We have an integrator that fits out receptions in hotels, clinics and banks. They want a rolling reception robot with a screen for a face and no arms, to run their own software on. It greets people, talks, listens and leads them to a room. Expect about 1,000 a year, at no more than €1,500 each for parts and work.

Visitors stand about 1.2 m away with eyes 0.9 to 1.5 m up. The face should look straight at them, and turn at least 50° each way while the base stands still. Keep it under 920 mm tall, 450 mm across and 17 kg, so it fits behind a desk and one person can lift it. It leads the way at 0.7 m/s and runs 8 hours on a charge at 28 W average. It stays indoors: carpet, polished stone, 8 mm door strips, 1:12 ramps, and stairs that it must not drive down. People will press the screen with 10 N and lean on the head with 100 N. Some child will hold the body and wrench the head round with 40 N at its side. Nothing may break, and the moving head mustn't crush fingers. Staff need a stop button that works even when the software has hung.

Two things are fixed. Their software is laid out for a 10.1-inch touch display, 217 x 135.6 mm visible. Their docks have two contacts 56 mm apart, 56 mm above the floor, giving 29.4 V and 2 A. We're a sheet-metal, machining and plastics shop. Tooling money stops at simple aluminium moulds, so no press tools or die-casting dies, and two people assemble by hand.

---

**What the visitors do to it**

I take 14 kg as the working mass, or 137 N.
- A finger's 10 N at the screen's top edge, 0.76 m up, tips the robot back with 7.6 N·m.
- A leaning hand puts 100 N on the crown. With the face fully up, the crown lies 106 mm behind the neck, which gives 10.6 N·m.
- A wrenched head gives 40 N x 0.165 m = 6.6 N·m about the neck.
- A 1:12 ramp asks 11 N, and rolling about 4 N more.

**Design decisions**

1. **A head that pans and tilts.** The screen's middle stands at 697 mm. Seen from 1.2 m, eyes at 0.9 to 1.5 m ask for a face angle of about 10 to 34°. A fixed face at the mean would miss both ends by more than 11°. So the face leans back 12° at rest and tilts 10° down and 25° up, which covers 2 to 37°. Pan is 60° each way.

2. **Six wheels on the floor.** Two driven wheels ahead and one castor behind would be cheapest. With the axle 70 mm forward, the front edge of that triangle resists only 137 x 0.070 = 9.6 N·m, so a 14 N pull at the screen topples it. I use four rigid omni-wheel castors, 280 mm apart lengthways, and two driven wheels between them. The nearest edge is then 126 mm from the middle, good for about 25 N unsprung. Omni-wheels roll sideways, so they need no room to swivel.

3. **Driven wheels on one sprung cradle.** Six rigid wheels would leave the tyres hanging in a dip. Both drives therefore sit on a bent 6 mm aluminium U that trails from two pivots. Its 30 N spring and the drives' weight put about 69 N on the tyres. The wheels drop 6.8 mm and rise 11.1 mm. The castors keep the other 68 N. Shared evenly, that resists 34 x 0.28 = 9.5 N·m before the front pair lifts, against the finger's 7.6.

4. **96 mm wheels.** At full rise they reach 107.1 mm, just under the base shell's slot floor at 108.5 mm. A 125 mm wheel would come through it and block the scanner's view. On the ramp each wheel needs 15 N / 2 x 0.048 = 0.36 N·m, and the gear motors give 1.05. Two 6001 bearings carry each wheel, so the gearhead bears hardly any wheel load.

5. **Three layers of sensing.** A lidar looks out through a slot 111.5 to 129 mm up. Lower obstacles ahead meet ultrasonic sensors and a floating bumper with 8 mm of travel. That cannot absorb a stop from 0.7 m/s, so on a warning from lidar or ultrasonic sensors the motion board slows the robot to 0.05 m/s before contact: 1.5 mm trips the bumper, and down a polished ramp it then stops in 0.05² / (2 x 0.45) = 2.8 mm plus reaction. Six cliff sensors look 15° down, and the middle pair sees the floor 298 mm beyond the front castors. The cradle's pivots lie 70 mm ahead of the axle and 38 mm up, so braking takes load off the tyres. On polished stone (friction 0.3) they keep 69 / (1 + 0.3 x 38 / 70) = 59 N. Braking is then 59 x 0.3 / 14 = 1.26 m/s², so 0.7 m/s needs about 195 mm plus reaction time.

6. **A metal frame inside, with torso covers that carry little.** A load-bearing torso shell would save posts, but the leaning hand would then work on the screw bosses of a shell that has to open for service. Four 12 mm posts per storey join the deck, waist and shoulder plates instead. Deck and waist plate also hold a circuit board each.

7. **A pan joint that slips.** A 0.7 N·m gear motor and a 20:60 spur pair give about 1.9 N·m at 70°/s. Swinging the head takes about 0.03 kg·m² x 6 rad/s² = 0.2 N·m.
   - With the gear fixed to the spindle, the wrenched head puts 6.6 / 0.03 = 220 N on a tooth. That is 220 / (7 x 1 x 0.42) = 75 MPa, and acetal yields near 65.
   - So four wave washers clamp the gear with 300 N, and it slips at 3 N·m: 100 N and 34 MPa.
   - Servo joints with torque sensing would also yield, but would eat into the €1,500.
   - Two 6806 bearings 30 mm apart take the leaning hand as 353 N each. A 22 mm bore passes the harness.

8. **A tilt joint that holds without power.** A spur pair could let the head drop when the supply is cut. A single-start worm with a lead angle of 3.6° holds it. The 40-tooth acetal wheel slips at 2.5 N·m, which limits tooth force to 125 N. The head's weight asks about 0.7 N·m. A leaning hand turns the head past the clutch on to a 6 mm hardened pin, 28 mm from the axis: 10.6 / 0.028 = 380 N. If one end took it all, that is 380 x 24 / 21.2 = 430 MPa.

9. **Supply and stop.** The dock's 29.4 V suits seven lithium cells in series, so the pack is 25.2 V. With 10 Ah, 252 Wh / 28 W = 9 h would fall below 8 h once a ninth of the capacity is gone, so 28 cells give it 12 Ah. The stop button has two contacts. One drops a relay and the other a transistor in series with it, and either alone cuts motor power without software. The dropped relay lays the motor rail on a 1 ohm resistor, which brakes the wheels.

10. **One glass over the whole face.** Display and camera stand behind a 1 mm black panel, so nothing has to fit into a window. The panel's 218.5 x 137.1 mm opening frames the visible area.

**Bought parts**

Motors, bearings, castors, battery, lidar, sensors, display, touch glass, computer, camera, microphone board and speakers are bought.

**Making**

- **Covers:** ABS, injection moulded in aluminium moulds, with drafted walls mostly 3 mm thick. Torso and head part at their widest. Sensor and crown holes that lie across the draw are drilled afterwards, which avoids slides.
- **Wheel hubs:** glass-filled nylon with rubber tyres moulded on.
- **Plates and brackets:** laser cut and bent. The chassis is 4 mm steel, which keeps the centre of mass low and takes M4 threads directly. Deck, waist, shoulder and head plates are 3 mm aluminium for the mass limit.
- **Housings, spindle, shafts and the tilt joint's hubs:** turned.
- **Tilt fork:** milled from one block, since there is no casting die.
- **Gears:** acetal wheels, driven by a brass pinion and a steel worm. Wheels and pinion are turned and hobbed straight through.

**Cables**

- The front sensors' leads go up through the deck and lie tied on top of it, away from wheels and springs.
- The neck harness runs up the spindle and the fork's channel, then loops across the tilt axis.

**Assembly**

1. Bolt the castor bridges, the battery strap and then the finished drive cradle to the chassis. Add two boards.
2. Build up the deck with lidar, closed-up spring unit, bumper and posts. Set it on its pillars and screw the spring's seat to the cradle.
3. Lower the base covers over the posts, then add the waist plate.
4. Finish both neck joints on the bench. Set the pan clutch before its bearings cover the nut. Fit the neck to the shoulder plate as one cartridge.
5. Add the head frame, close the head, then close the torso round the speakers.
6. Fit battery, lid and skirt from below. With the skirt off, battery and wheels can be changed.

**Check against the brief**

- Size: met. 404 x 409 x 828 mm, and about 830 high at full nod, against 450 across and 920 high.
- Mass: to be tested. Estimated at 14 kg.
- Speed: met on the level, missed down ramps, where it is held to 0.4 m/s. The buyer has yet to say whether that will do; if not, the tyres need a stiffer spring. 160 rpm x π x 0.096 m = 0.80 m/s at the motors' rated 24 V, and 0.70 m/s at the 21 V of a flat pack, where 140 rpm motors would give 0.62. The motion board caps it at 0.7 m/s.
- Running time: met, 302 Wh / 28 W = 10.8 h with a new pack. With a fifth of the capacity gone it is 302 x 0.8 / 28 = 8.6 h, which leaves the wheel brakes 2 W on average. They may draw current only while it drives, and how much is to be measured.
- Face angles: met, 2 to 37° up for the 10 to 34° asked, and 60° each way for 50°.
- Display and dock contacts: met. 217 x 135.6 mm are visible, and the contacts sit 2 x 28 = 56 mm apart and 56 mm up, for 29.4 V and 2 A.
- Software and speech: not shown. The buyer must say whether their software runs on Android, and microphones and speakers are to be tried in a lobby.
- Strips and ramps: the wheel travel is enough. A strip lifts the wheels 8 of 11.1 mm, and a ramp's foot drops them 140 / 12 / 2 = 5.8 of 6.8. Climbing a ramp is met, 15 N against 21 N of grip on polished stone. The drag on carpet is to be measured; the motors pull 2 x 1.05 / 0.048 = 44 N. Climbing an 8 mm strip from standstill is missed. It asks at least 34 x 0.93 = 32 N, and the tyres grip with 41 N at friction 0.6 but 21 N on polished stone, where it needs a run-up. To climb the edge from rest, the tyres themselves need friction 0.66, so the motion board backs off for a run-up, to be tested. The lidar is blind to the rear, where the visitors follow, so the robot first flashes its light ring and then reverses at 0.05 m/s.
- Stairs: to be tested, and missed in the first 0.4 m of a polished stone ramp. Stopping down a ramp is estimated at 260 mm of the 298 seen, but friction 0.3 leaves (59 x 0.3 - 11.4) / 14 = 0.45 m/s² and takes about 540 mm. So a tilt sensor on the motion board holds it to 0.4 m/s downhill: 0.4² / (2 x 0.45) = 180 mm, which leaves 0.3 s for reaction. Slowing down to that takes (0.7² - 0.4²) / (2 x 0.45) = 0.37 m of ramp, so polished ramps with stairs within 1 m of their top stay open: the robot must slow down before the ramp begins, or the buyer must agree to rule them out.
- Finger on the screen: met, 7.6 N·m at the screen's top edge against 9.5. The tilt clutch sees 10 x 0.143 + 0.7 = 2.1 N·m and slips at 2.5.
- Leaning hand: to be tested. The crown should give about 2 mm.
- Wrenched head: the gear teeth hold. The pan motor's shaft sees 100 / cos 20° = 106 N sideways while the clutch slips, to be tested. At the end of the range the 3 mm stop pin takes 6.6 / 0.039 = 169 N, 11 mm out of its flange: 169 x 11 / 2.65 = 700 MPa in a hardened pin, also to be tested.
- Fingers: to be tested. The chin can push with 40 N, and 70 at its side, where the gap to the torso gets narrow.
- Stop button: missed on ramps, otherwise to be tested. There is no holding brake, so the robot creeps on a ramp without power. The wheel motors need spring-applied brakes, which draw on the battery; the motors' backs are only 27 mm apart, so the wider stance must make room for them.
- Cost: not costed. Parts, moulds and two people's hours for 1,000 a year are to be worked out before release. Plain gear motors with clutches, laser-cut plates and moulds without slides serve it.

One hazard needs a change, and standing up to it is missed. A sideways pull of about 21 N at screen height topples the robot if nobody holds the body: it resists 69 x 0.147 + 68 x 0.062 = 14.4 N·m. Wheels and castors must stand wider, with low ballast and a stiffer drive spring, within 450 mm and 17 kg; whether a child's 40 N then asks for a lower head has to be worked out. The bumper only protects slow moves. Someone who steps in front within the braking distance is still struck at more than 0.05 m/s, and how hard is to be tested.

Still missing from the model that follows, and holding up release: stance and brakes.

design.py (build123d, millimetres) builds the pieces and their assembly, and ends with product, the parts list, where each made piece names the folder of its shop programs. Its other words: bodies: what moves as one, the first standing still; joins: how the copies of a body hold; joints: a tree, each at 0 in the pose drawn; stops: copies that meet at the end of a range; couples: gears, screws, belts and cables; rolls: how it runs on the floor; springs: their two ends; cables: drawn only; order: each copy with the way it comes from, and how far; show: about six seconds of the product at work; along: threaded on before the wire is fixed; yearly: how many are made in a year; spec: the ratings, loads, sizes and flows of such a product; drives: what moves each axis. Part 1 of 4:

FILE: design.py
"""Reception robot with a screen head. It looks to -y; the wheel axle lies along x."""

import functools
import math
from bisect import bisect
from itertools import accumulate

from build123d import *


WALL = 3  # of the large shells
DRAFT = 1
SIDES = (1, -1)
CLEAR = {3: 3.4, 4: 4.5, 5: 5.5, 6: 6.2}  # clearance holes for screws
SINK = {3: 6.8, 4: 9}  # countersinks
PILOT = {2.9: 2.3, 3.5: 2.8, 4.2: 3.4}  # holes for tapping screws
PITCH = {3: 0.5, 4: 0.7, 5: 0.8, 6: 1, 8: 1.25}
TIGHT = 0.01  # on the diameter of a bearing's seat
CHASSIS_T, PLATE_T, BRACKET_T, CRADLE_T = 4, 3, 2, 6
BEND_R = {PLATE_T: 4, BRACKET_T: 2, CRADLE_T: 9}

# Base covers
BASE_R, RIM_Z = 200, 93
SLOT_R, SLOT_Z = 188.5, 111.5  # floor of the lidar slot
DOME_R, DOME_Z = 172.5, 129
DOME_MID = (137, 152)
RING_R, RING_Z = 95.5, 167  # the light ring's opening
RIM_BLEND, RIB_BLEND, SLOT_BLEND = 1.5, 5, 4  # radii: the white rim's lower edge, the ribs' corners, and the edge of the slot's floor
SLOT_ANGLE = 125  # from the front to each end of the slot
CORE_R, CORE_HOLE_R = 60, 54
RIB = [(143, -89), (210, -89), (210, -53), (122, -53)]  # plan of the right rib
DOME_SCREWS = [(s * x, y) for s in SIDES for x, y in ((141, -64), (70, 135))]
BASE_SCREW_R, BASE_SCREW_ANGLES = 178, (0, 40, 120, 180, 240, 320)  # from the front
LIGHT_SCREW_R, LIGHT_SCREW_N = 104, 4
TROUGH_Z, LIGHT_Z = 151, 140  # underside of the diffuser, top of the light board
SKIRT = [(185, 12), (196, 48), (197.3, RIM_Z - 0.5)]  # radius, height
SKIRT_WALL, SKIRT_FRONT_Z, SKIRT_END_Y = 2.5, 20.5, -7
PANEL_Y, PANEL_LEAN = 191.5, 1.5  # the skirt's flat at the back
CONTACT_AT, HOMING_AT, JACK_AT, SWITCH_AT = (28, 56), (10, 55), (-28, 74), (28, 74)  # x, z on that flat
RECEIVER_Z, RECEIVER_D, RECEIVER_L = 62, 8, 12
SKIRT_SCREWS = [(s * x, y) for s in SIDES for x, y in ((144, -68), (144, 68), (88, -136), (88, 136))]
SKIRT_SCREW_HOLE = 4.8  # ISO 273 coarse for M4, with room for the moulding's shrinkage

# The bumper floats: four lugs with wide holes lie on studs under the deck, and two springs push it forward. A blow from the side cams it back.
BUMPER = [(189, 22.5), (199, 50), (199, 86), (194, RIM_Z - 1)]  # radius, height
BUMPER_Y, BUMPER_END_Y, BUMPER_TRAVEL = -7, -17, 8  # its centre, its ends; pushed right in, the rim still stands 1 ahead of the base shell
BAND_Z, BAND_H, BAND_T, BAND_EDGE, BAND_ANGLE = 73, 12, 3, 1.2, 85  # the rubber rim: its edges slope, and its ends are round
STUDS = [(s * x, y) for s in SIDES for x, y in ((62, -162), (158, -70))]
STUD_NECK, STUD_HEAD, STUD_L = (10, 3.8), (30, 2), 11
LUG_Z, LUG_T, LUG_HOLE = 84.9, 2.4, STUD_NECK[0] + BUMPER_TRAVEL
BUMPER_BRACKET_X, BUMPER_BRACKET_Y, BUMPER_SEAT_Y, BUMPER_SPRING_Z = 96, -134, -160, 73
BARRIER_Z, BEAM_H, TRIP = 55, 13.5, 1.5  # the beam lies so far from the barrier's foot, and the blades break it after so much travel
SONAR_ANGLES, SONAR_Z, SONAR_D = (-42, 0, 42), 64, 14
# The cliff sensors' windows look out and down. The middle pair sees the floor 298 beyond the front castors, and no echo counts as an edge.
# From 0.7 m/s the robot stops in 120 on carpet, in 210 on polished stone (friction 0.3) and in 260 down a 1:12 ramp (0.5)
CLIFF_ANGLES, REAR_CLIFF_ANGLES, CLIFF_Z, CLIFF_D, CLIFF_L, CLIFF_DIP = (-62, -10, 10, 62), (145, 215), 64, 10, 12, 15

# Chassis and running gear
# Four rigid omni-wheel castors near the rim keep the body upright. The drives ride on one sprung cradle, which puts half of the weight on the tyres and follows sills and ramps.
CHASSIS_R, CHASSIS_Z = 173, 18
CHASSIS_TOP = CHASSIS_Z + CHASSIS_T
DECK_R, DECK_GAP = 185, 65
DECK_Z = CHASSIS_TOP + DECK_GAP
DECK_TOP = DECK_Z + PLATE_T
DECK_PILLARS = [(s * x, y) for s in SIDES for x, y in ((55, -99), (27, 52), (104, 122))]
TRACK, WHEEL_D, WHEEL_W, TYRE_T = 294, 96, 24, 6
AXLE_Z = WHEEL_D / 2
MOTOR_X, MOTOR_PCD, MOTOR_BOSS = 117, 28, 18  # front face of the wheel motors
HOUSING_X = MOTOR_X + CRADLE_T
HOUSING_D, HOUSING_L, HOUSING_FLANGE, HOUSING_PCD = 36, 30, (56, 5), 46
WHEEL_BEARING_Z = (3, 19)  # along the axle, from the cradle
WHEEL_SEAT_Z, WHEEL_SHAFT_END, WHEEL_FLATS = 27, 40, 10
CASTOR_X, CASTOR_Y, CASTOR_D, CASTOR_W, CASTOR_SLEEVE = 62, 140, 60, 25, (6, 10, 28)  # the sleeve's bore, outside and length
CASTOR_Z = CASTOR_D / 2
BRIDGE_X, BRIDGE_L, GUARD_X, GUARD_Z = CASTOR_X - CASTOR_SLEEVE[2] / 2, 48, 76, CASTOR_D + 3  # a bridge's walls and length; its flanges roof the castors over
BRIDGE_FEET = [(s * 30, t * 12) for s in SIDES for t in SIDES]
CASTOR_SLOT = (40.5, 77.5, 109)  # in the chassis: inner and outer edge, and where it starts
CRADLE_BACK, CRADLE_H, CRADLE_PAD = 38, 28, (22, 23)  # its web's rear face and height; half the size of the pads that carry the drives
CRADLE_RANGE = [-5.54, 9.25]  # the wheels drop 6.8 and rise 11.1: a 10 mm strip asks 10, a step or a 1:12 ramp 5.8
RUBBER_STOP, RUBBER_STOP_Y = (20, 8), 30
PIVOT_Y, PIVOT_Z, PIVOT_BUSH_D, PIVOT_BOLT_L = -70, 38, 8, 10
BLOCK_X, BLOCK, BLOCK_PITCH, BLOCK_THREAD = HOUSING_X + 1.2, (12, 30, 25), 18, 9.5  # the pivot blocks' inner face, size and screws
SPRING_Y, SEAT_Z, SEAT_W, SEAT_SCREWS = 54, 38, 38, [(s * 13, 54) for s in SIDES]
SPRING_BOLT_L, WASHER_T, GUIDE_FLANGE, GUIDE_SPIGOT = 60, 1.2, (18, 1.5), (11.5, 18)
SPRING_TOP = DECK_Z - GUIDE_FLANGE[1]
BATTERY, BATTERY_Y, PACK_VOLTS = (192, 68, 53), -56, 25.2  # three rows of 10, 9 and 9 cells, which lie along y
STRAP_SCREWS = [(s * 106, BATTERY_Y + y) for s in SIDES for y in (-10, 10)]
LID_SCREWS, PAD_T, PAD_GAP = (134, 83), 3, 2  # the battery comes out downward; a foam pad, squeezed by a third, keeps it on its lid
STRAP_H, PACK_SOCKET = BATTERY[2] - CHASSIS_T + PAD_GAP, (76, 27)
BUMPER_BRACKET_SCREWS = [(s * 6.5, 18) for s in SIDES]
LIDAR_Y, LIDAR_D, LIDAR_PCD = -103, 76, 56
BARRIER_SCREWS = 19  # between its two screws
BOARD, BOARD_T, BOARD_HOLES, STANDOFF_H = (96, 64), 1.6, (86, 54), 10
POWER_AT, MOTION_AT, DRIVER_AT, NECK_AT = (84, 75), (-84, 75), (0, 120), (0, 0)
# The front sensors' and the battery's leads go up through the deck and lie tied on it, so that the deck is between them and all that turns or springs.
BUSHING = (28, 22, 31)  # hole, bore and flange
MOTOR_WAYS, TRUNK_WAYS, LOOM_WAYS, BOARD_WAYS = ([(s * x, y) for s in SIDES] for x, y in ((18, 0), (90, 100), (108, -88), (84, 60)))
NOSE_WAY, PACK_WAY = (0, -158), (PACK_SOCKET[0], BATTERY_Y + PACK_SOCKET[1])
DECK_WAYS = [*MOTOR_WAYS, *TRUNK_WAYS, *LOOM_WAYS, *BOARD_WAYS, NOSE_WAY, PACK_WAY]
LEAD_D, LOOM_LANES, CROSS_LANE = 2.5, (-108, -84, -60), -53  # three leads lie side by side in each lane
TIE_W, TIE_T, TIE_ROOM, TIE_HOLES = 3.6, 1.2, 9, (4.5, 11.7)  # a tie's band and the width that it holds; its two holes in the deck, and how far apart
LOOM_TIES = [*[(x, y, 0) for x in LOOM_LANES for y in (-22, 10)], (LOOM_LANES[0], -46, 0), (LOOM_LANES[1], -76, 0), (-20, CROSS_LANE, 90), (46, CROSS_LANE, 90)]  # x, y, turn
BAY_TIES = [(s * 20, 126, 0) for s in SIDES]  # under the deck, for the skirt's leads, whose slack hangs between the rear bridge's walls
CLIP_ANGLES, SKIRT_CLIP_Z = (104, 128, 156), 76  # clips on the skirt's wall, on both sides
LIGHT_BOARD_R, LAMP_R, LAMP_N = (66, 110), 87, 60
PLUGS = {  # where each board has its sockets
    "power": {"battery": (-22, -25), "switch": (-21, 25), "jack": (-43, 6.3), "dock": (-43, 15.3), "logic": (-43, -10.8), "stop": (-7, 27), "motors": (6, 25), "trunk": (20, 27)},
    "motion": {"cliff 1": (-43, -15), "sonar 1": (-30, -27), "barrier 2": (-20, -27), "cliff 2": (-10, -27), "sonar 2": (0, -27), "cliff 3": (10, -27), "barrier 1": (20, -27),
               "sonar 3": (30, -27), "cliff 4": (43, -18.4), "logic": (43, -1), "receiver 1": (43, 16.4), "cliff 5": (34, 20), "cliff 6": (24.5, 20), "receiver 2": (34, 13),
               "receiver 3": (24.5, 13), "receiver 4": (34, 6), "link": (10, 27), "bus": (0, 27), "light": (-9, 27), "lidar": (-19, 27)},
    "driver": {"motor 1": (18, -25), "motor 2": (-18, -25), "motors": (39, -16), "link": (-43, -12)},
    "neck": {"trunk": (43, 0), "bus": (-43, 8), "pan": (10, 27), "tilt": (-18, 27), "encoder": (-43, -8), "home": (0, -27), "speaker 1": (22, -27), "speaker 2": (-22, -27), "head": (3, -15)},
    "light": {"light": (-50, 50)},
}
SOCKET_PEGS = (7.7, 1.7)  # of the Micro-Fit motor sockets: apart, and ahead of their middle

# Torso
TORSO = [(80.5, RING_Z + 0.5), (108, 265), (129.3, 345), (140, 422), (132.7, 475), (111, 510), (72, 537)]  # radius, height
COLLAR_R, COLLAR_Z = TORSO[-1]
LIP_H = 3  # the tongue on the seams
# Torso and head are each parted into a front and a rear shell at their widest, so that they leave a mould
CAP_CENTRE_Z, CAP_SPHERE_R, CAP_RISE, CAP_D, GRILLE_D, BEAD = 423, 141.5, 10, 117, 60, (3.6, 0.7)  # a bead, so wide and high, runs round the grille
CAP_BACK, SPEAKER_AT, BOX_BACK = 117, 126, 89  # along the cap's axis
# A cap hangs in the shells alone: their opening centres it, and its four lugs lie in notched ribs
CAP_LUGS, CAP_RIB_AT, CAP_RIB_Y = (76, 104, 2), 35, 48
SPEAKER_HOLES, BOX_D, BOX_FLANGE, SPEAKER_LEAD_R = 42, 51.4, 56, 21
# The rear shell is screwed to the front one alone, through four pillars, so that the screws draw the seam shut
SEAM_SCREWS, SEAM_Y, INSERT = [(s * x, z) for x, z in ((42, 220), (70, 505)) for s in SIDES], 60, (5, 8)
STOP_Z, STOP_Y = 405, 133  # the stop button on the back

# Frame
POST_D, POST_L, POST_THREAD = 12, 196, 12
LOWER_POSTS = [(s * 27, t * 36) for s in SIDES for t in SIDES]
UPPER_POSTS = [(s * 54, t * 53) for s in SIDES for t in SIDES]  # a driver reaches their screws past the neck collar
WAIST_Z = DECK_TOP + POST_L
SHOULDER_Z = WAIST_Z + PLATE_T + POST_L
SHOULDER_TOP = SHOULDER_Z + PLATE_T
# The front shell's screws lie in lanes that are free from back to front, and two pegs carry the shell meanwhile.
WAIST_MOUNT, SHOULDER_MOUNT = (68, -69, 305), (48, -80, 503)
PEG_X, PEG_HOLE, FRAME_PLATE = 30, 6, (124, 122)
TRUNK_Y, TIE_POST, TIE_Z = 46, (-11, -37), 370
SMALL_GROMMET, LARGE_GROMMET = (12, 8, 16), (20, 15, 25)  # hole, bore, flange

# Pan joint
MODULE, PAN_TEETH, PINION_TEETH, GEAR_W = 1, 60, 20, 7
PAN_CENTRES = MODULE * (PAN_TEETH + PINION_TEETH) / 2
PAN_MOTOR_SCREWS = [(s * 13.42, PAN_CENTRES + 7 + t * 7.75) for s in SIDES for t in SIDES]
PAN_HOUSING_D, PAN_FLANGE, PAN_PCD = 48, (67, 6), 58
PAN_BEARING_Z, SLEEVE_L, LOCK_NUT_H = (452, 482), 4, 10.7
GEAR_Z, GEAR_SEAT_D = 495, 33
SPINDLE_D, SPINDLE_BORE, SPINDLE_FLANGE, SPINDLE_END = 30, 22, (56, 6), 436
FORK_Z = GEAR_Z + GEAR_W + SPINDLE_FLANGE[1]
FORK_SCREWS, FORK_SCREW_SUNK = [(s * 18, t * 12) for s in SIDES for t in SIDES], 0.3  # their heads lie behind the flange's friction face
FORK_SINK = SINK[4] + 2 * FORK_SCREW_SUNK
PAN_RANGE, PAN_STOP_R, PAN_STOP_ANGLE, STOP_PIN_HOLE, STOP_PIN_DEPTH = 60, 39, 73, 2.97, 7
HOME_Y, HOME_H, HOME_SCREWS, HOME_LEAD_Y = -38, 14.5, 14, -60  # the stop pin passes 1 over the sensor
# The pan gear rides free on its seat. Four nested wave washers clamp its web, dry, between the spindle's flange and a keyed plate, and their nut is set so that it slips at 3 N m.
# The stop pin is on the head's side of this clutch, so the stops and the home position stay true after a slip
PAN_SLIP_TORQUE, GEAR_WEB, GEAR_SEAT_FLATS, PAN_PLATE = 3, 2.5, 31, (50, 1.5)
WAVE_WASHER, WAVE_WASHER_N = (35, 41.6, 0.5, 2), 4  # bore, outside, thickness and fitted height: each is 4 high when free
PAN_NUT, PAN_NUT_SPIGOT, PAN_NUT_FLATS = (41, 3), (34.7, 2.2), (38, 2)  # across and high
PAN_PLATE_Z = GEAR_Z + GEAR_W - GEAR_WEB - PAN_PLATE[1]
WAVE_WASHER_Z = [PAN_PLATE_Z - WAVE_WASHER[3] - k * WAVE_WASHER[2] for k in range(WAVE_WASHER_N)]

# Neck and tilt joint
NECK_W, NECK_D, DISH_Z, COVER_SCREW_Z = 50, 38, 526, 554
TILT_Z, TILT_RANGE = 605, (-10, 25)
FORK_W, FORK_D, FORK_GAP, FORK_REAR, FORK_THROAT = 44, 32, 28, 44, 8.5
FORK_SHELF, FORK_BRIDGE = (571, 587), (625, 631)  # heights of the worm's two bearing walls
COVER_H = FORK_SHELF[0] - FORK_THROAT - DISH_Z
WORM_D, WHEEL_TEETH, WORM_L = 16, 40, 22
WORM_Y = (WORM_D + MODULE * WHEEL_TEETH) / 2
TILT_MOTOR_PCD, TILT_MOTOR_BOSS, MOTOR_PLATE_T = 26, 16, 5
MOTOR_PLATE_SCREWS = [(s * 18, WORM_Y + t * 11) for s in SIDES for t in SIDES]
HUB_X, HUB_L, HUB_D, HUB_T, HUB_NECK_D, HUB_PCD = 23.5, 21, 28, 7, 14, 20
WHEEL_SET_X, HUB_SET_X, READER_SCREWS = 10.3, 29, [(-18, TILT_Z + s * 14) for s in SIDES]
# A disc spring clamps the worm wheel between a flange and a keyed plate, and its nut is set so that it slips at 2.5 N m (862 N on two faces, radius 11.5, friction 0.13).
# So the chin pushes on a finger with 40 N (70 at its side), 12 N on the crown's edge lift it off again without power, and the teeth never carry more than 125 N
SLIP_TORQUE, CLUTCH_D, CLUTCH_FLANGE, CLUTCH_END, CLUTCH_FLAT, WHEEL_WEB = 2.5, 12, (31, 2.5), 13.5, 5.1, 3
DISC_SPRING, CLUTCH_PITCH = (12.2, 25, 0.9, 1.1), 1  # bore, outside, thickness and fitted height: it is 1.6 high when free
# The yoke's walls meet a pin in the fork a degree beyond each end of the range, and so take a leaning hand off the gear
TILT_STOP, TILT_STOP_PIN, TILT_OVERRUN = (-1.6, -28), (6, 100), 1  # y and z from the tilt axis; diameter and length
# A curved shield on the neck cover shuts the head's slot against fingers at every tilt
SHIELD_W, SHIELD_R, SHIELD_T, SHIELD_Y, SHIELD_ANGLE, SHIELD_L = 55, 63.5, 2.5, -4, 74, 121

# Head, in its own frame: x across, y back from the face, z up from the screen's middle
FACE_AT, FACE_RAKE = (0, -69, 697), 12
HEAD_FACE = (139, 108, 108, 4.8, 4.8)  # half width, top, bottom, fullness above and below
HEAD_WIDEST = (165, 149, 143, 4.4, 2.9)
HEAD_BACK = (86, 80, 20, 3.5, 3)
HEAD_SEAM, HEAD_DEPTH = 76, 176
CROWN_Y, CROWN_Z, CROWN_D, CROWN_HOLE = 10, 826.5, 26, 20
MIC_R, MIC_N, MIC_HOLE = 35, 6, 1.5  # sound holes round the crown insert
MIC_GAP, MIC_FLATS, BOOT, BOOT_SQUEEZE = 7, 72, (2, 8), 0.8  # the board's depth under the crown and its width; bore and outside of the seal's boots
CROWN_DIP, CROWN_SLOPE = 2, 20  # of the shell's inside, over the front and the rear microphone
FACE_W, FACE_H, FACE_BOW, FACE_CORNERS = 271, 210, (900, 1100), (55, 48)  # the lower corners are the rounder
GLASS_T, GLASS_ROOM, PANEL_T = 1.1, 0.9, 1  # one touch glass covers the whole face, with room round its edge, and the black panel lies behind it
FACE_T = GLASS_T + PANEL_T
SCREEN, LCD, CAMERA_Z = (217, 135.6), (229, 149), 88  # active area and outline of a 10.1-inch panel
LCD_Y, WINDOW_MARGIN, LENS_HOLE = 3, 0.75, 9  # display and camera stand behind the face panel, and nothing enters its windows
EAR_Y, EAR_Z, EAR_R, EAR_FLOOR = 98, 12, 43, (45, 76, 117.5)  # the scoop's front, middle, radius; its floor's centre and radius
NECK_SLOT = (57, 56, 151)  # width, front, back: at the ends of the range a finger's 12 stay between its edges and the neck
FRAME_Y, HEAD_POST_L = 18, 120
FRAME_BACK = FRAME_Y + PLATE_T
# The frame is screwed flat onto a channel, the yoke, whose walls run from the tilt hubs nearly to the top, under the computer
YOKE_WALL, YOKE_TOP, YOKE_WINDOW, COMPUTER_GAP = 17, 73, (62, 78), 20
YOKE_SCREWS, YOKE_FOOT, CLINCH_HOLE = [(s * 31, z) for s in SIDES for z in (-33, 64)], 10, 5.4
FRONT_SCREWS = [(s * 124, z) for s in SIDES for z in (-30, 62)]
REAR_SCREWS = [(s * 75, z) for s in SIDES for z in (-33, 80)]
LCD_SCREWS = [(s * 100, z) for s in SIDES for z in (-32, 62)]
COMPUTER_AT, COMPUTER_HOLES, CAMERA_SCREWS = (70, 14), (90, 62), 22
SOCKETS = {"display": (27, 20), "touch": (27, 2), "camera": (40, 44), "microphones": (60, 44), "harness": (40.3, -16)}  # on the computer
SOCKET_Y = FRAME_BACK + COMPUTER_GAP + BOARD_T + 4
DISPLAY_WAY, TOUCH_FOLD_Y = (16.5, 20), 30  # the flat cables of display and touch glass pass the frame beside the lane of the tilt motor
CAMERA_WAY, HARNESS_CLIP_Z, HARNESS_CLIP_REACH = (26, CAMERA_Z), -62, 11

HEAD = Location(FACE_AT, (-FACE_RAKE, 0, 0))
CROWN = HEAD.inverse() * Location((0, CROWN_Y, CROWN_Z))
TILT_IN_HEAD = (HEAD.inverse() * Location((0, 0, TILT_Z))).position
Z_UP, Z_DOWN, FRONT, BACK, RIGHT, LEFT = (0, 0, 1), (0, 0, -1), (0, -1, 0), (0, 1, 0), (1, 0, 0), (-1, 0, 0)
UP = (Align.CENTER, Align.CENTER, Align.MIN)
DOWN = (Align.CENTER, Align.CENTER, Align.MAX)


def tan(degrees):
    return math.tan(math.radians(degrees))


def polar(r, degrees):
    return r * math.cos(math.radians(degrees)), r * math.sin(math.radians(degrees))


def ring(r, count, start=0):
    return [polar(r, start + 360 * k / count) for k in range(count)]


def grid(sizes, centre=(0, 0)):
    return [(centre[0] + s * sizes[0] / 2, centre[1] + t * sizes[1] / 2) for s in SIDES for t in SIDES]


def aim(at, way):
    """A place whose z points the given way."""
    return Plane(origin=at, z_dir=way).location


def outline(points, plane=Plane.XZ):
    """A closed sketch. A pair of points in the list is an arc: through the first, to the second."""
    with BuildSketch(plane) as sketch:
        with BuildLine():
            here = points[0]
            for point in [*points[1:], points[0]]:
                if isinstance(point[0], tuple):
                    ThreePointArc(here, *point)
                    here = point[1]
                elif point != here:
                    Line(here, point)
                    here = point
        make_face()
    return sketch.sketch


def inset_line(points, by):
    """A line of (radius, height) points that rises, moved inward."""
    normals = [Vector(a[1] - b[1], b[0] - a[0]).normalized() for a, b in zip(points, points[1:])]
    moves = [(a + b) * (by / (1 + a.dot(b))) for a, b in zip([normals[0], *normals], [*normals, normals[-1]])]
    return [(p[0] + m.X, p[1] + m.Y) for p, m in zip(points, moves)]


def inset_arc(points, by):
    """The three points of an arc, moved toward its centre."""
    centre = Edge.make_three_point_arc(*points).arc_center
    moved = [Vector(p) + (centre - Vector(p)).normalized() * by for p in points]
    return [(p.X, p.Y) for p in moved]


def post(place, d, length, draft=DRAFT):
    """A drafted boss or core pin: d across at the place, widening along its z."""
    return place * Solid.make_cone(d / 2, d / 2 + length * tan(draft), length)


def boss(place, d, pilot, length):
    """A screw boss, cored all the way to the wall that it stands on: its free end is at the place."""
    with BuildPart() as tube:
        slope = length * tan(DRAFT / 2)
        revolve(outline([(pilot / 2, 0), (d / 2, 0), (d / 2 + slope, length), (pilot / 2 - slope, length)]), Axis.Z)
    return place * tube.part


def fin(place, length, *sections):
    """A drafted rib of the given rectangle, or a cross of two: its free end is at the place, and it thickens along z."""
    with BuildPart() as rib:
        for section in sections:
            with BuildSketch():
                Rectangle(*section)
            extrude(amount=length, taper=-DRAFT / 2)
    return place * rib.part


def facing(at, way):
    """A place whose z points the given way, forward or back, and whose x stays x."""
    return Plane(at, (1, 0, 0), way).location


# ---------------------------------------------------------------- Base covers

SHELL_ARC = [(BASE_R + 0.7 * RIM_BLEND, RIM_Z), (SLOT_R, SLOT_Z), (DOME_R, DOME_Z)]
DOME_ARC = [(DOME_R - 0.3, DOME_Z + 0.6), DOME_MID, (RING_R, RING_Z)]
BASE_SCREWS = [polar(BASE_SCREW_R, a - 90) for a in BASE_SCREW_ANGLES]
LIGHT_SCREWS = ring(LIGHT_SCREW_R, LIGHT_SCREW_N, 45)


@functools.cache
def base_skin(inset=0):
    """The base shell as a solid: the ring under the slot, and the ribs and the core that rise through it."""
    low, mid, high = inset_arc(SHELL_ARC, inset)
    floor, under = SLOT_Z - inset, RIM_Z - 5 * bool(inset)
    with BuildSketch(Plane.XZ) as slot_floor:
        Polygon((0, 0), (SLOT_R + 43, 0), (SLOT_R + 43, floor - 43), (SLOT_R - 0.2, floor), (0, floor), align=None)
        fillet(slot_floor.vertices().sort_by_distance((SLOT_R, floor, 0))[0], SLOT_BLEND)
    with BuildSketch(Plane.XZ) as section:
        add(outline([(0, under), *([(low[0] + 0.2, under)] if inset else []), low, (mid, high), (high[0] - 5, high[1] + 5), (0, high[1] + 5)], Plane.XY))
        if not inset:
            fillet(section.vertices().sort_by(Axis.X)[-1], RIM_BLEND)
    with BuildPart() as skin:
        with BuildSketch(Plane.XY.offset(floor - SLOT_BLEND)) as plan:
            Circle(CORE_R)
            end = polar(1.2 * BASE_R, SLOT_ANGLE - 90)
            Polygon((0, 0), end, (end[0], end[0] + 20), (-end[0], end[0] + 20), (-end[0], end[1]), align=None)
            for side in SIDES:
                Polygon(*[(side * x, y) for x, y in RIB[::side]], align=None)
            fillet([v for v in plan.vertices() if math.hypot(v.X, v.Y) < DOME_R], RIB_BLEND)
            if inset:
                offset(amount=-inset, kind=Kind.INTERSECTION)
        extrude(plan.sketch.faces(), amount=DOME_Z - SLOT_Z + SLOT_BLEND, dir=(0, 0, 1), taper=2 * DRAFT)
        revolve(slot_floor.sketch, Axis.Z)
        revolve(section.sketch, Axis.Z, mode=Mode.INTERSECT)
    return skin.part


def make_base_shell():
    with BuildPart() as shell:
        add([boss(aim((x, y, DECK_TOP), (0, 0, 1)), 8, PILOT[4.2], DOME_Z - DECK_TOP) for x, y in BASE_SCREWS])
        with Locations((0, 0, RIM_Z)):
            above = Cylinder(BASE_R, DOME_Z, align=UP, mode=Mode.PRIVATE)
        add(above - base_skin(WALL / 2), mode=Mode.SUBTRACT)
        add(base_skin() - base_skin(WALL))
        with Locations((0, LIDAR_Y, SLOT_Z)):
            Hole(LIDAR_D / 2 + 1.5, WALL + 1)
        with Locations((0, 0, DOME_Z)):
            Hole(CORE_HOLE_R, WALL + 1)
            with Locations(*DOME_SCREWS):
                Hole(CLEAR[3] / 2, WALL + 1)
    return shell.part


@functools.cache
def dome_skin(inset=0):
    low, mid, high = inset_arc(DOME_ARC, inset)
    foot = [(DOME_R, DOME_Z)] if not inset else [(low[0] + 0.3, DOME_Z - WALL - 1)]
    with BuildPart() as skin:
        revolve(outline([(0, foot[0][1]), *foot, low, (mid, high), (0, high[1])]), Axis.Z)
    return skin.part


def make_dome():
    with BuildPart() as dome:
        add([boss(aim((x, y, DOME_Z), (0, 0, 1)), 6, PILOT[2.9], 30) for x, y in DOME_SCREWS])
        add([boss(aim((x, y, TROUGH_Z + 2), (0, 0, 1)), 6, PILOT[2.9], 20) for x, y in LIGHT_SCREWS])
        add(dome_skin(WALL / 2), mode=Mode.INTERSECT)
        add(dome_skin() - dome_skin(WALL))
        with Locations((0, 0, RING_Z + 1)):
            Cone(RING_R + 0.3, RING_R, 8, align=DOWN, mode=Mode.SUBTRACT)
    return dome.part


def diffuser_pins():
    return [post(aim((x, y, LIGHT_Z), (0, 0, 1)), 3.2, TROUGH_Z - LIGHT_Z + 3) for x, y in LIGHT_SCREWS]


def make_diffuser():
    """An opal trough between the dome and the torso's foot; the lamps shine through its floor."""
    inner, outer, floor, edge = TORSO[0][0] - 2, RING_R - 0.3, TROUGH_Z + 2, LIGHT_SCREW_R + 6
    with BuildPart() as diffuser:
        revolve(outline([(inner - 0.3, TROUGH_Z), (edge, TROUGH_Z), (edge, floor), (outer, floor), (outer - 0.25, RING_Z - 1), (outer - 1.85, RING_Z - 1),
                         (outer - 2.1, floor), (inner + 1.85, floor), (inner + 1.6, RING_Z - 1), (inner, RING_Z - 1)]), Axis.Z)
        add([post(aim((x, y, LIGHT_Z), (0, 0, 1)), 6.4, TROUGH_Z - LIGHT_Z) for x, y in LIGHT_SCREWS])
        add(diffuser_pins(), mode=Mode.SUBTRACT)
    return diffuser.part


PANEL = Plane(origin=(0, PANEL_Y, SKIRT[1][1]), x_dir=(-1, 0, 0), z_dir=(0, 1, -tan(PANEL_LEAN)))


def on_panel(x, z):
    return PANEL * Location((-x, z - SKIRT[1][1]))


def on_wall(line, z, azimuth, centre_y=0):
    """A place on a round cover of that section, z outward and y up; the azimuth counts from the front."""
    (r0, z0), (r1, z1) = next(ends for ends in zip(line, line[1:]) if z <= ends[1][1])
    lean = (r1 - r0) / (z1 - z0)
    x, y = polar(r0 + lean * (z - z0), azimuth - 90)
    return Plane((x, y + centre_y, z), (*polar(1, azimuth), 0), (*polar(1, azimuth - 90), -lean)).location


CONTACTS = [on_panel(s * CONTACT_AT[0], CONTACT_AT[1]) for s in SIDES]
RECEIVERS = [on_wall(SKIRT, RECEIVER_Z, s * 90) for s in SIDES] + [on_panel(s * HOMING_AT[0], HOMING_AT[1]) for s in SIDES]  # those on the flanks find the dock, the rear ones steer onto it
SONARS = [on_wall(BUMPER, SONAR_Z, a, BUMPER_Y) for a in SONAR_ANGLES]
FRONT_CLIFFS, REAR_CLIFFS = [on_wall(BUMPER, CLIFF_Z, a, BUMPER_Y) for a in CLIFF_ANGLES], [on_wall(SKIRT, CLIFF_Z, a) for a in REAR_CLIFF_ANGLES]
SKIRT_HOLES = [(place, d) for d, places in ((8.2, [on_panel(*JACK_AT)]), (16.2, [on_panel(*SWITCH_AT)]), (4.2, CONTACTS), (RECEIVER_D, RECEIVERS), (CLIFF_D, REAR_CLIFFS)) for place in places]
BUMPER_HOLES = [(place, d) for d, places in ((SONAR_D, SONARS), (CLIFF_D, FRONT_CLIFFS)) for place in places]
LUG_HOLES = [Location((x, y - BUMPER_TRAVEL / 2, LUG_Z + LUG_T)) for x, y in STUDS]


@functools.cache
def skirt_skin(inset=0):
    line = inset_line([(0, SKIRT[0][1]), *SKIRT], inset)
    top = [(line[-1][0] + 0.15, RIM_Z + 4)] if inset else []
    with BuildPart() as skin:
        revolve(outline([*line, *top, (0, (top or line)[-1][1])]), Axis.Z)
        split(bisect_by=PANEL.offset(-inset), keep=Keep.BOTTOM)
    return skin.part


def skirt_front():
    """What the bumper takes of the skirt's wall."""
    with BuildPart() as front:
        extrude(outline([(-220, SKIRT_FRONT_Z), (SKIRT_END_Y - 1, SKIRT_FRONT_Z), (SKIRT_END_Y + 1, RIM_Z + 4), (-220, RIM_Z + 4)], Plane.YZ), amount=220, both=True)
    return front.part


def skirt_wells(grow=0):
    return [post(aim((x, y, CHASSIS_Z - SKIRT_WALL + grow), (0, 0, -1)), 9 + 2 * grow, CHASSIS_Z - SKIRT_WALL - SKIRT[0][1] + grow, 3) for x, y in SKIRT_SCREWS]


def make_skirt(drilled=True):
    with BuildPart() as skirt:
        add(skirt_skin())
        add(skirt_skin(SKIRT_WALL), mode=Mode.SUBTRACT)
        add(skirt_front(), mode=Mode.SUBTRACT)
        add([post(aim((x, y, CHASSIS_Z), (0, 0, -1)), 13.4, CHASSIS_Z - SKIRT[0][1] - 1, 3) for x, y in SKIRT_SCREWS])
        add(skirt_wells(), mode=Mode.SUBTRACT)
        with BuildSketch(Plane.XY.offset(SKIRT[0][1])):  # openings in the floor
            with Locations(*[(s * (TRACK / 2 - 6), 0) for s in SIDES]):
                RectangleRounded(WHEEL_W + 20, 86, 5)
            with Locations(*grid((2 * CASTOR_X, 2 * CASTOR_Y))):
                RectangleRounded(CASTOR_W + 5, CASTOR_D - 4, 6)
            with Locations(*SKIRT_SCREWS):
                Circle(SKIRT_SCREW_HOLE / 2)
        extrude(amount=CHASSIS_Z - SKIRT[0][1], mode=Mode.SUBTRACT)
        for place, d in SKIRT_HOLES * drilled:
            with Locations(place):
                Hole(d / 2, 5)
    return skirt.part


def round_bumper(section):
    """A ring about the bumper's centre."""
    with BuildPart() as part:
        revolve(outline(section, Plane.XZ.offset(-BUMPER_Y)), Axis((0, BUMPER_Y, 0), Z_UP))
    return part.part


def bumper_room(inset):
    line = inset_line(BUMPER, inset)
    return round_bumper([(0, 0), (line[0][0] - 10, 0), *line, (0, line[-1][1])])


def make_bumper(drilled=True):
    blade = BUMPER_BRACKET_Y - BEAM_H - TRIP
    with BuildPart() as bumper:
        for x, y in STUDS:  # lugs; the outer ones run on to the wall
            out = 20 * (abs(x) > BUMPER_BRACKET_X)
            add(fin(facing((x + math.copysign(out, x), y + 12, LUG_Z), FRONT), 95, (STUD_HEAD[0] + 2 * out, LUG_T)))
        for x in (s * BUMPER_BRACKET_X for s in SIDES):  # a spring's seat and spigot, and the blade that breaks a light barrier
            add(fin(facing((x, BUMPER_SEAT_Y, BUMPER_SPRING_Z), FRONT), 30, (12, 1.4), (1.4, 12)))
            add(fin(facing((x, BUMPER_SEAT_Y + 4, BUMPER_SPRING_Z), FRONT), 4, (7, 1.2), (1.2, 7)))
            add(fin(facing((x, blade, BARRIER_Z), FRONT), 45, (16, 1.4)))
        add(bumper_room(WALL / 2), mode=Mode.INTERSECT)
        add(round_bumper([*BUMPER, *inset_line(BUMPER, WALL)[::-1]]))
        split(bisect_by=Plane.XZ.offset(-BUMPER_END_Y))
        for place, d in (BUMPER_HOLES + [(place, LUG_HOLE) for place in LUG_HOLES]) * drilled:
            with Locations(place):
                Hole(d / 2, 6)
    return bumper.part


def make_bumper_rim():
    r, ends = BUMPER[1][0], [on_wall(BUMPER, BAND_Z + BAND_H / 2, s * BAND_ANGLE, BUMPER_Y) for s in SIDES]
    section = [(r, BAND_Z), (r + BAND_T, BAND_Z + BAND_EDGE), (r + BAND_T, BAND_Z + BAND_H - BAND_EDGE), (r, BAND_Z + BAND_H)]
    with BuildPart() as rim:
        revolve(outline(section, Plane((0, BUMPER_Y, 0), (*polar(1, -90 - BAND_ANGLE), 0), (*polar(1, 180 - BAND_ANGLE), 0))), Axis((0, BUMPER_Y, 0), Z_UP), 2 * BAND_ANGLE)
        for end, s in zip(ends, SIDES):
            with Locations(end * Rotation(Z=-90 * s)):
                Cone(BAND_H / 2, BAND_H / 2 - BAND_EDGE, BAND_T, 180, align=(Align.CENTER, Align.MIN, Align.MIN))
    return rim.part


# ---------------------------------------------------------------- Torso


def cap_axis(side, along=0):
    """A place on a shoulder cap's axis, z outward and y level."""
    return Location((0, 0, CAP_CENTRE_Z), (0, 0, 90 - 90 * side)) * Location((0, 0, 0), (0, 90 - CAP_RISE, 0)) * Location((0, 0, along))


def torso_section(inset):
    """Half of the torso's outline, run on past its foot."""
    curve = Edge.make_spline([Vector(p) for p in TORSO])
    spots = [(curve @ (k / 24), curve % (k / 24)) for k in range(25)]
    spots = [(spots[0][0] - spots[0][1] * 12, spots[0][1]), *spots, (spots[-1][0] + spots[-1][1] * 12, spots[-1][1])]
    points = [p + Vector(-t.Y, t.X) * inset for p, t in spots]
    with BuildSketch(Plane.XZ) as section:
        with BuildLine():
            Spline(*points)
            Polyline(points[-1], (0, points[-1].Y), (0, points[0].Y), points[0])
        make_face()
    return section.sketch


@functools.cache
def torso_skin(inset=0):
    with BuildPart() as skin:
        revolve(torso_section(inset), Axis.Z, 180)
    return skin.part


def torso_openings():
    """The neck's and the two caps' openings."""
    neck = Solid.make_cylinder(COLLAR_R, 14, Plane.XY.offset(COLLAR_Z - 9))
    return [neck, *[cap_axis(s, CAP_BACK) * Solid.make_cylinder(CAP_D / 2, 30) for s in SIDES]]


def torso_seam(outer, inner, start):
    """A strip of the seam's face, between two depths under the skin, from a height over the foot."""
    with BuildSketch(Plane.XZ) as seam:
        add(Plane.XZ.to_local_coords(torso_section(outer) - torso_section(inner)))
        with Locations((0, TORSO[0][1] + start)):
            Rectangle(300, COLLAR_Z - TORSO[0][1] + 15, align=(Align.CENTER, Align.MIN), mode=Mode.INTERSECT)
        Rectangle(2 * COLLAR_R - 4, 1200, mode=Mode.SUBTRACT)
        mirror(about=Plane.YZ)
    return seam.sketch


TORSO_FOOT = Plane(origin=(0, 0, TORSO[0][1] - 0.3), z_dir=(0, -tan(0.6), 1))
CHEST_MOUNTS = [(s * x, y, z) for x, y, z in (WAIST_MOUNT, SHOULDER_MOUNT) for s in SIDES]
SEAM_PILLARS = [aim((x, -SEAM_Y, z), BACK) for x, z in SEAM_SCREWS]
PEGS = [(s * PEG_X, *SHOULDER_MOUNT[1:]) for s in SIDES]


def torso_wells(grow=0):
    """Wells for the rear shell's screws and the stop button."""
    wells = [(x, SEAM_Y + WALL, z, 10) for x, z in SEAM_SCREWS] + [(0, STOP_Y, STOP_Z, 44)]
    return [post(aim((x, y - grow, z), (0, 1, 0)) * Rotation(Z=30), d + 2 * grow, 45) for x, y, z, d in wells]


@functools.cache
def torso_rear_skin(inset=0):
    with BuildPart() as skin:
        add(torso_skin(inset))
        for well in torso_wells(inset):
            add(well, mode=Mode.SUBTRACT)
    return skin.part


def cap_ribs():
    """The four ribs of one shell, each with a tapered notch for a cap's lug."""
    deep, half, mouth = CAP_LUGS[1] / 2 + 0.2 - CAP_RIB_Y, CAP_LUGS[2] / 2, 0.4
    with BuildPart() as rib:
        add(fin(Location((0, 5, 0)), 32, (1.4, 20)))
        extrude(outline([(-half - mouth, 0), (half + mouth, 0), (half, deep), (-half, deep)], Plane.YZ), amount=2, both=True, mode=Mode.SUBTRACT)
    places = []
    for side in SIDES:
        seat = Plane(cap_axis(side, CAP_BACK + half))
        places += [Plane(seat.origin + seat.x_dir * s * CAP_RIB_AT + Vector(0, CAP_RIB_Y, 0), seat.z_dir.cross(Vector(BACK)), BACK).location for s in SIDES]
    return [place * rib.part for place in places]


def make_torso_front():
    """Built on the +y side, and turned to the front."""
    with BuildPart() as shell:
        add([boss(aim((x, -y, z), (0, 1, 0)), 8, PILOT[4.2], 36) for x, y, z in CHEST_MOUNTS])
        for x, y, z in PEGS:
            for start, length, wide in ((-y - PLATE_T - 2, 45, PEG_HOLE - 0.5), (-y - PLATE_T - 5, 3, PEG_HOLE - 2)):  # a peg, and its lead-in
                add(fin(facing((x, start, z), BACK), length, (wide, 1.3), (1.3, wide)))
        seats = [aim((x, SEAM_Y, z), BACK) for x, z in SEAM_SCREWS]
        add([boss(seat, INSERT[0] + 3.6, INSERT[0] - 0.1, 45) for seat in seats])
        with Locations(*seats):
            Cylinder(INSERT[0] / 2, INSERT[1] + 1, align=UP, mode=Mode.SUBTRACT)
        add(cap_ribs())
        add(torso_skin(WALL / 2), mode=Mode.INTERSECT)
        add(torso_skin() - torso_skin(WALL))
        extrude(torso_seam(1.65, 2.85, 1.5), amount=LIP_H, dir=(0, -1, 0))
        add(torso_openings(), mode=Mode.SUBTRACT)
        split(bisect_by=TORSO_FOOT)
    return shell.part


def make_torso_rear():
    with BuildPart() as shell:
        add(cap_ribs())
        add(torso_skin(WALL / 2), mode=Mode.INTERSECT)
        add(torso_rear_skin() - torso_rear_skin(WALL))
        extrude(torso_seam(1.4, WALL + 1, -5), amount=LIP_H, dir=(0, 1, 0), mode=Mode.SUBTRACT)
        add(torso_openings(), mode=Mode.SUBTRACT)
        split(bisect_by=TORSO_FOOT)
        with Locations(*[aim((x, SEAM_Y + WALL, z), BACK) for x, z in SEAM_SCREWS]):
            Hole(CLEAR[4] / 2, WALL + 1)
        with Locations(aim((0, STOP_Y, STOP_Z), (0, 1, 0))):
            Hole(8.1, WALL + 1)
    return shell.part


def cap_arc(sink, start, end):
    """Three points, from one radius to another, on a sphere that lies so far under the cap's face."""
    return [(r, math.sqrt((CAP_SPHERE_R - sink) ** 2 - r * r) - CAP_BACK) for r in (start, (start + end) / 2, end)]


def cap_skin(inset=0):
    r, grille = CAP_D / 2 - 0.35 - inset, GRILLE_D / 2 + inset
    face, disc, under = cap_arc(inset, r, grille + (0.4 if inset else BEAD[0] / 2)), cap_arc(inset + 1.5, grille - (0.4 if inset else BEAD[0] / 2), 0), -3 * bool(inset)
    step = disc[0] if inset else (cap_arc(0.75 - BEAD[1] - 0.3, grille + 0.2, grille + 0.2)[0], disc[0])
    with BuildPart() as skin:
        revolve(outline([(0, under), (r + 0.15, under), face[0], tuple(face[1:]), step, tuple(disc[1:])]), Axis.Z)
    return skin.part


def make_shoulder_cap():
    seats, seat_z = grid((SPEAKER_HOLES, SPEAKER_HOLES)), SPEAKER_AT + 0.8 - CAP_BACK
    pores = [(4 * (i + j % 2 / 2), 3.5 * j) for i in range(-8, 8) for j in range(-8, 9)]  # sound holes in the inner disc
    with BuildPart() as cap:
        add([boss(aim((x, y, seat_z), (0, 0, 1)), 5.8, PILOT[2.9], 15) for x, y in seats])
        add(cap_skin(1), mode=Mode.INTERSECT)
        add(cap_skin() - cap_skin(2))
        with BuildSketch():
            RectangleRounded(*CAP_LUGS[:2], 1)
            Circle(CAP_D / 2 - 1, mode=Mode.SUBTRACT)
        extrude(amount=CAP_LUGS[2])
        with BuildSketch():
            with Locations(*[p for p in pores if math.hypot(*p) < GRILLE_D / 2 - 3.5 and min(math.dist(p, s) for s in seats) > 5.2]):
                Circle(1)
        extrude(amount=30, mode=Mode.SUBTRACT)
    return cap.part

def collar_opening():
    with BuildPart() as opening:
        with BuildSketch():
            Rectangle(FORK_W + 0.3, FORK_D + 0.3)
        extrude(amount=DISH_Z - FORK_Z, taper=-0.6)
    return opening.part


def make_neck_collar():
    """A dish that turns with the neck and closes the torso; its sleeve stands on the spindle."""
    r, floor, top = COLLAR_R - 1.2, DISH_Z - FORK_Z, COLLAR_Z - 0.5 - FORK_Z
    with BuildPart() as collar:
        revolve(outline([(0, floor - 2), (34, floor - 2), ((54, floor + 0.8), (r + 0.1, top - 3)), (r, top), (r - 1.5, top), ((53, floor + 3), (34, floor)), (0, floor)]), Axis.Z)
        with BuildSketch():
            RectangleRounded(FORK_W + 4.4, FORK_D + 4.4, 2.2)
        extrude(amount=floor - 1, taper=-0.6)
        add(collar_opening(), mode=Mode.SUBTRACT)
    return collar.part


def cover_screw(side):
    rise = COVER_SCREW_Z - DISH_Z
    return aim((side * (NECK_W / 2 + (COVER_H - rise + 2.8) * tan(0.6)), 0, rise), (side, 0, 0))


SHIELD_AXIS = (SHIELD_Y, TILT_Z - DISH_Z)  # in the neck cover


def on_shield(r, degrees):
    """y and z of a point, so many degrees back from straight down."""
    y, z = polar(r, degrees - 90)
    return SHIELD_AXIS[0] + y, SHIELD_AXIS[1] + z


def shield_drum(r, length=2 * SHIELD_W):
    return Solid.make_cylinder(r, length, Plane((-length / 2, *SHIELD_AXIS), z_dir=RIGHT))


def cover_sleeve(z, length):
    """It widens from either end toward the shield, where the mould parts."""
    with BuildPart() as sleeve:
        with BuildSketch(Plane.XY.offset(z)):
            RectangleRounded(NECK_W, NECK_D, 3.5)
        extrude(amount=length, taper=-0.6)
    return sleeve.part


def make_neck_cover(drilled=True):
    with BuildPart() as cover:
        outer, inner = ([on_shield(r, k * SHIELD_ANGLE) for k in (-1, 0, 1)] for r in (SHIELD_R, SHIELD_R - SHIELD_T))
        extrude(outline([outer[0], tuple(outer[1:]), inner[2], (inner[1], inner[0])], Plane.YZ), amount=SHIELD_W, both=True)
        extrude(outline([(-SHIELD_W / 2, 0), (SHIELD_W / 2, 0), (SHIELD_W / 2 - 0.8, 70), (0.8 - SHIELD_W / 2, 70)], Plane.XZ.offset(-SHIELD_Y)), amount=SHIELD_L / 2, both=True, mode=Mode.INTERSECT)
        add(cover_sleeve(0, COVER_H) - shield_drum(SHIELD_R - SHIELD_T / 2))
        add(cover_sleeve(COVER_H, -COVER_H) & shield_drum(SHIELD_R - SHIELD_T / 2))
        with BuildSketch(Plane.XY.offset(COVER_H)):
            Rectangle(FORK_W + 0.3, FORK_D + 0.3)
        extrude(amount=-COVER_H, taper=-0.6, mode=Mode.SUBTRACT)
        for side in SIDES * drilled:
            with Locations(cover_screw(side)):
                Hole(CLEAR[3] / 2, 4)
    return cover.part


# ---------------------------------------------------------------- Head


def oval(sizes, inset=0, count=36):
    """Points at even steps round half of a head section, from its bottom to its top."""
    half, top, bottom = (v - inset for v in sizes[:3])
    points = []
    for high, power, turns in ((-bottom, sizes[4], range(400, -1, -1)), (top, sizes[3], range(401))):
        fine = [Vector(half * abs(c) ** (2 / power) * (k < 400), high * s ** (2 / power)) for k in turns for c, s in [polar(1, 90 * k / 400)]]
        run = [0, *accumulate((b - a).length for a, b in zip(fine, fine[1:]))]
        for length in (run[-1] * k / (count // 2) for k in range(count // 2)):
            i = bisect(run, length) - 1
            points.append(fine[i] + (fine[i + 1] - fine[i]) * ((length - run[i]) / (run[i + 1] - run[i])))
    return [*points, Vector(0, top)]


def head_loop(half, y):
    points = [Vector(p.X, y, p.Y) for p in half] + [Vector(-p.X, y, p.Y) for p in half[-2:0:-1]]
    return Wire([Edge.make_spline(points, periodic=True, parameters=list(range(len(points) + 1)))])


@functools.cache
def head_skin(rear, inset=0, steps=14):
    """The front or rear half of the head: it swells from its flat end to the seam, where it keeps its draft."""
    end, y0 = (HEAD_BACK, HEAD_DEPTH - inset) if rear else (HEAD_FACE, inset)
    pairs, loops = list(zip(oval(end, 0.2 * inset), oval(HEAD_WIDEST, inset))), []
    for t in (k / steps for k in range(steps + 1)):
        cos, sin = polar(1, 90 * t)
        half = []
        for a, b in pairs:
            fullness = 1 if rear else 0.88 - 0.33 * (b.X / HEAD_WIDEST[0]) ** 2 - 0.35 * (min(b.Y, 0) / HEAD_WIDEST[2]) ** 2
            lean = tan(DRAFT) * abs(HEAD_SEAM - y0) * math.pi / 2 / (b - a).length
            half.append(a + (b - a) * ((1 - lean) * sin ** fullness + lean * t))
        loops.append(head_loop(half, y0 + (HEAD_SEAM - y0) * (0.96 * (1 - cos) + 0.04 * t)))
    with BuildPart() as skin:
        add(Solid.make_loft(loops))
        if not rear:
            split(bisect_by=Plane(CROWN).offset(-inset), keep=Keep.BOTTOM)
    return skin.part


def head_seam(outer, inner):
    return Face(head_loop(oval(HEAD_WIDEST, outer), HEAD_SEAM), [head_loop(oval(HEAD_WIDEST, inner), HEAD_SEAM)])


def face_outline(y, grow=0):
    w, h = FACE_W / 2 + grow, FACE_H / 2 + grow
    with BuildSketch(Plane.XZ.offset(-y)) as face:
        Rectangle(2 * FACE_W, 2 * FACE_H)
        for s in SIDES:
            for centre, r in (((s * (w - FACE_BOW[0]), 0), FACE_BOW[0]), ((0, s * (h - FACE_BOW[1])), FACE_BOW[1])):
                with Locations(Location(centre, 45)):
                    Circle(r, mode=Mode.INTERSECT)
        for end, r in zip((0, -1), FACE_CORNERS):
            fillet(face.vertices().group_by(Axis.Y)[end], r + grow)
    return face.sketch


def neck_slot():
    width, front, back = NECK_SLOT
    right = [(width / 2, front), (width / 2 + 1, HEAD_SEAM), (width / 2, back)]
    with BuildPart() as slot:
        extrude(outline([*right, *[(-x, y) for x, y in right[::-1]]], Plane.XY.offset(-HEAD_WIDEST[2] - 6)), amount=58, dir=(0, 0, 1))
    return slot.part


MICROPHONES = ring(MIC_R, MIC_N, 90)  # the first lies behind the seam
REAR_CROWN_HOLE, *CROWN_HOLES = [*[(CROWN * Location(p), MIC_HOLE) for p in MICROPHONES], (CROWN, CROWN_HOLE)]


def make_head_front(drilled=True):
    with BuildPart() as shell:
        for s in SIDES:  # ribs that keep the microphone board from turning
            add(fin(facing((s * (MIC_FLATS / 2 + 1.1), HEAD_SEAM - 8, CROWN.position.Z - 2), FRONT), HEAD_SEAM - 8, (1.2, 28)))
        add(head_skin(False, WALL - 0.5), mode=Mode.INTERSECT)
        add(head_skin(False) - head_skin(False, WALL))
        extrude(face_outline(FACE_T, 1.5), amount=2.3, dir=(0, 1, 0))  # ledge under the face panel
        extrude(face_outline(FACE_T, 0.2), amount=5, dir=(0, -1, 0), mode=Mode.SUBTRACT)
        extrude(head_seam(1.65, 2.85), amount=LIP_H, dir=(0, 1, 0))
        add([boss(aim((x, FRAME_Y, z), (0, -1, 0)), 7, PILOT[3.5], FRAME_Y - WALL) for x, z in FRONT_SCREWS])
        with BuildSketch(Plane.XZ):
            RectangleRounded(LCD[0] + 2, LCD[1] + 2, 2)
            with Locations((0, CAMERA_Z)):
                Circle(6)
        extrude(amount=-6, mode=Mode.SUBTRACT)
        add(neck_slot(), mode=Mode.SUBTRACT)
        for place, d in CROWN_HOLES * drilled:
            with Locations(place):
                Hole(d / 2, 8)
    return shell.part


def ear_scoops(grow=0):
    """The shallow contour on each side of the head. It runs out toward the back, so that the shell leaves its mould."""
    r, y = EAR_R + grow, EAR_Y + EAR_R
    nose = [(y + dy, EAR_Z + dz) for dy, dz in (polar(r, a) for a in (93, 180, 267))]
    with BuildPart() as scoops:
        extrude(outline([nose[0], tuple(nose[1:]), (y + 40, nose[2][1] - 2.2), (y + 40, nose[0][1] + 2.2)], Plane.YZ.offset(100)), amount=80, dir=(1, 0, 0))
        with Locations((*EAR_FLOOR[:2], 0)):
            Cylinder(EAR_FLOOR[2] - grow, 200, rotation=(0, 0, 180), mode=Mode.SUBTRACT)
        mirror(about=Plane.YZ)
    return list(scoops.part.solids())


def head_wells(grow=0):
    """Wells for the rear shell's screws."""
    seat = FRAME_BACK + HEAD_POST_L + WALL
    return [post(aim((x, seat - grow, z), (0, 1, 0)), 9 + 2 * grow, 45) for x, z in REAR_SCREWS]


@functools.cache
def head_rear_skin(inset=0):
    with BuildPart() as skin:
        add(head_skin(True, inset))
        add(ear_scoops(inset) + head_wells(inset), mode=Mode.SUBTRACT)
    return skin.part


def make_head_rear(drilled=True):
    with BuildPart() as shell:
        add(head_rear_skin())
        add(head_rear_skin(WALL), mode=Mode.SUBTRACT)
        extrude(head_seam(1.4, WALL + 1), amount=LIP_H, dir=(0, 1, 0), mode=Mode.SUBTRACT)
        add(neck_slot(), mode=Mode.SUBTRACT)
        with BuildSketch(Plane.XZ.offset(-HEAD_DEPTH - 1)):  # vents and screw holes
            with Locations((0, 14)):
                with GridLocations(44, 8, 2, 7):
                    SlotOverall(38, 3)
            with Locations(*REAR_SCREWS):
                Circle(CLEAR[4] / 2)
        extrude(amount=45, mode=Mode.SUBTRACT)
        for place, d in [REAR_CROWN_HOLE] * drilled:
            with Locations(place):
                Hole(d / 2, 8)
    return shell.part


def make_face_panel():
    with BuildPart() as panel:
        extrude(face_outline(GLASS_T), amount=PANEL_T, dir=BACK)
        with BuildSketch(Plane.XZ):
            RectangleRounded(SCREEN[0] + 2 * WINDOW_MARGIN, SCREEN[1] + 2 * WINDOW_MARGIN, 1)
            with Locations((0, CAMERA_Z)):
                Circle(LENS_HOLE / 2)
        extrude(amount=-FACE_T, mode=Mode.SUBTRACT)
    return panel.part


MIC_DROP = WALL + MIC_GAP  # from the crown down to the microphone board


def make_crown_insert():
    r, barrel = CROWN_D / 2, CROWN_HOLE / 2 - 0.1
    with BuildPart() as insert:
        revolve(outline([(0, 1.5), (r - 1.5, 1.5), (r - 0.02, 1.1), (r, 0), (barrel, 0), (barrel - 0.1, -4), (barrel - 1.4, -4), (barrel - 1.5, -0.4), (3, -0.4),
                         (2.8, -MIC_DROP), (PILOT[2.9] / 2 + 0.05, -MIC_DROP), (PILOT[2.9] / 2 - 0.05, -0.4), (0, -0.4)]), Axis.Z)
    return insert.part


def make_microphone_seal():
    """Six soft boots on one web, from the board's ports to the sound holes; its origin is on the board"""
    with BuildPart() as seal:
        with BuildSketch():
            RegularPolygon(MIC_R, MIC_N, rotation=90)
            offset(amount=BOOT[1] / 2 + 0.5)
            RegularPolygon(MIC_R - BOOT[1] / 2 - 1, MIC_N, rotation=90, mode=Mode.SUBTRACT)
        extrude(amount=2)
        extrude(holes((BOOT[1], MICROPHONES)), amount=MIC_GAP + BOOT_SQUEEZE, taper=DRAFT)
        for s in SIDES:
            split(bisect_by=Plane((0, s * MIC_R, MIC_GAP + BOOT_SQUEEZE - CROWN_DIP), z_dir=(0, s * tan(CROWN_SLOPE), 1)), keep=Keep.BOTTOM)
        extrude(holes((BOOT[0], MICROPHONES)), amount=2 * MIC_GAP, mode=Mode.SUBTRACT)
    return seal.part


# ---------------------------------------------------------------- Plates and brackets


def strip(points, t, plane):
    """The section of a bent sheet: the points run along one face, and the metal lies to their left."""
    other = inset_line(points, t)
    with BuildSketch(plane) as section:
        Polygon(*points, *other[::-1], align=None)
        for a, b, c, opposite in zip(points, points[1:], points[2:], other[1:]):
            left = (Vector(b) - Vector(a)).cross(Vector(c) - Vector(b)).Z > 0
            for corner, outside in ((b, left), (opposite, not left)):
                fillet(section.vertices().sort_by_distance((*corner, 0))[0], BEND_R[t] + t * outside)
    return section.sketch


def hat(foot, wall, top):
    """One face of a hat section, from the tip of one foot to the other."""
    return [(-foot, 0), (-wall, 0), (-wall, top), (wall, top), (wall, 0), (foot, 0)]


def pair(centre, dx, dy):
    return [(centre[0] + s * dx / 2, centre[1] + s * dy / 2) for s in SIDES]


BRIDGE_SCREWS = [(x, y - s * CASTOR_Y) for s in SIDES for x, y in BRIDGE_FEET]
BLOCK_SCREWS = [p for s in SIDES for p in pair((s * (BLOCK_X + BLOCK[0] / 2), PIVOT_Y), 0, BLOCK_PITCH)]
HANGER_SCREWS = [(s * BUMPER_BRACKET_X + x, BUMPER_BRACKET_Y + y) for s in SIDES for x, y in BUMPER_BRACKET_SCREWS]
SPACER_SCREWS = grid(BOARD_HOLES, POWER_AT) + grid(BOARD_HOLES, MOTION_AT)
BATTERY_SCREWS = grid(LID_SCREWS, (0, BATTERY_Y))
LIDAR_SCREWS = [(x, LIDAR_Y + y) for x, y in ring(LIDAR_PCD / 2, 4, 45)]
PAN_SCREWS = ring(PAN_PCD / 2, 4, 45)
PAN_STOPS = [polar(PAN_STOP_R, s * PAN_STOP_ANGLE - 90) for s in SIDES]
LIDAR_KEY_WAYS = [(x, y) for x, y in LIDAR_SCREWS if y < LIDAR_Y]  # a key's way to the lidar's front screws
CHASSIS_TAPS = {4: SKIRT_SCREWS + BRIDGE_SCREWS + STRAP_SCREWS + BATTERY_SCREWS}
DECK_TAPS = {3: grid(BOARD_HOLES, DRIVER_AT)}
WAIST_TAPS = {3: grid(BOARD_HOLES, NECK_AT)}
SHOULDER_TAPS = {3: pair((0, HOME_Y), HOME_SCREWS, 0)}
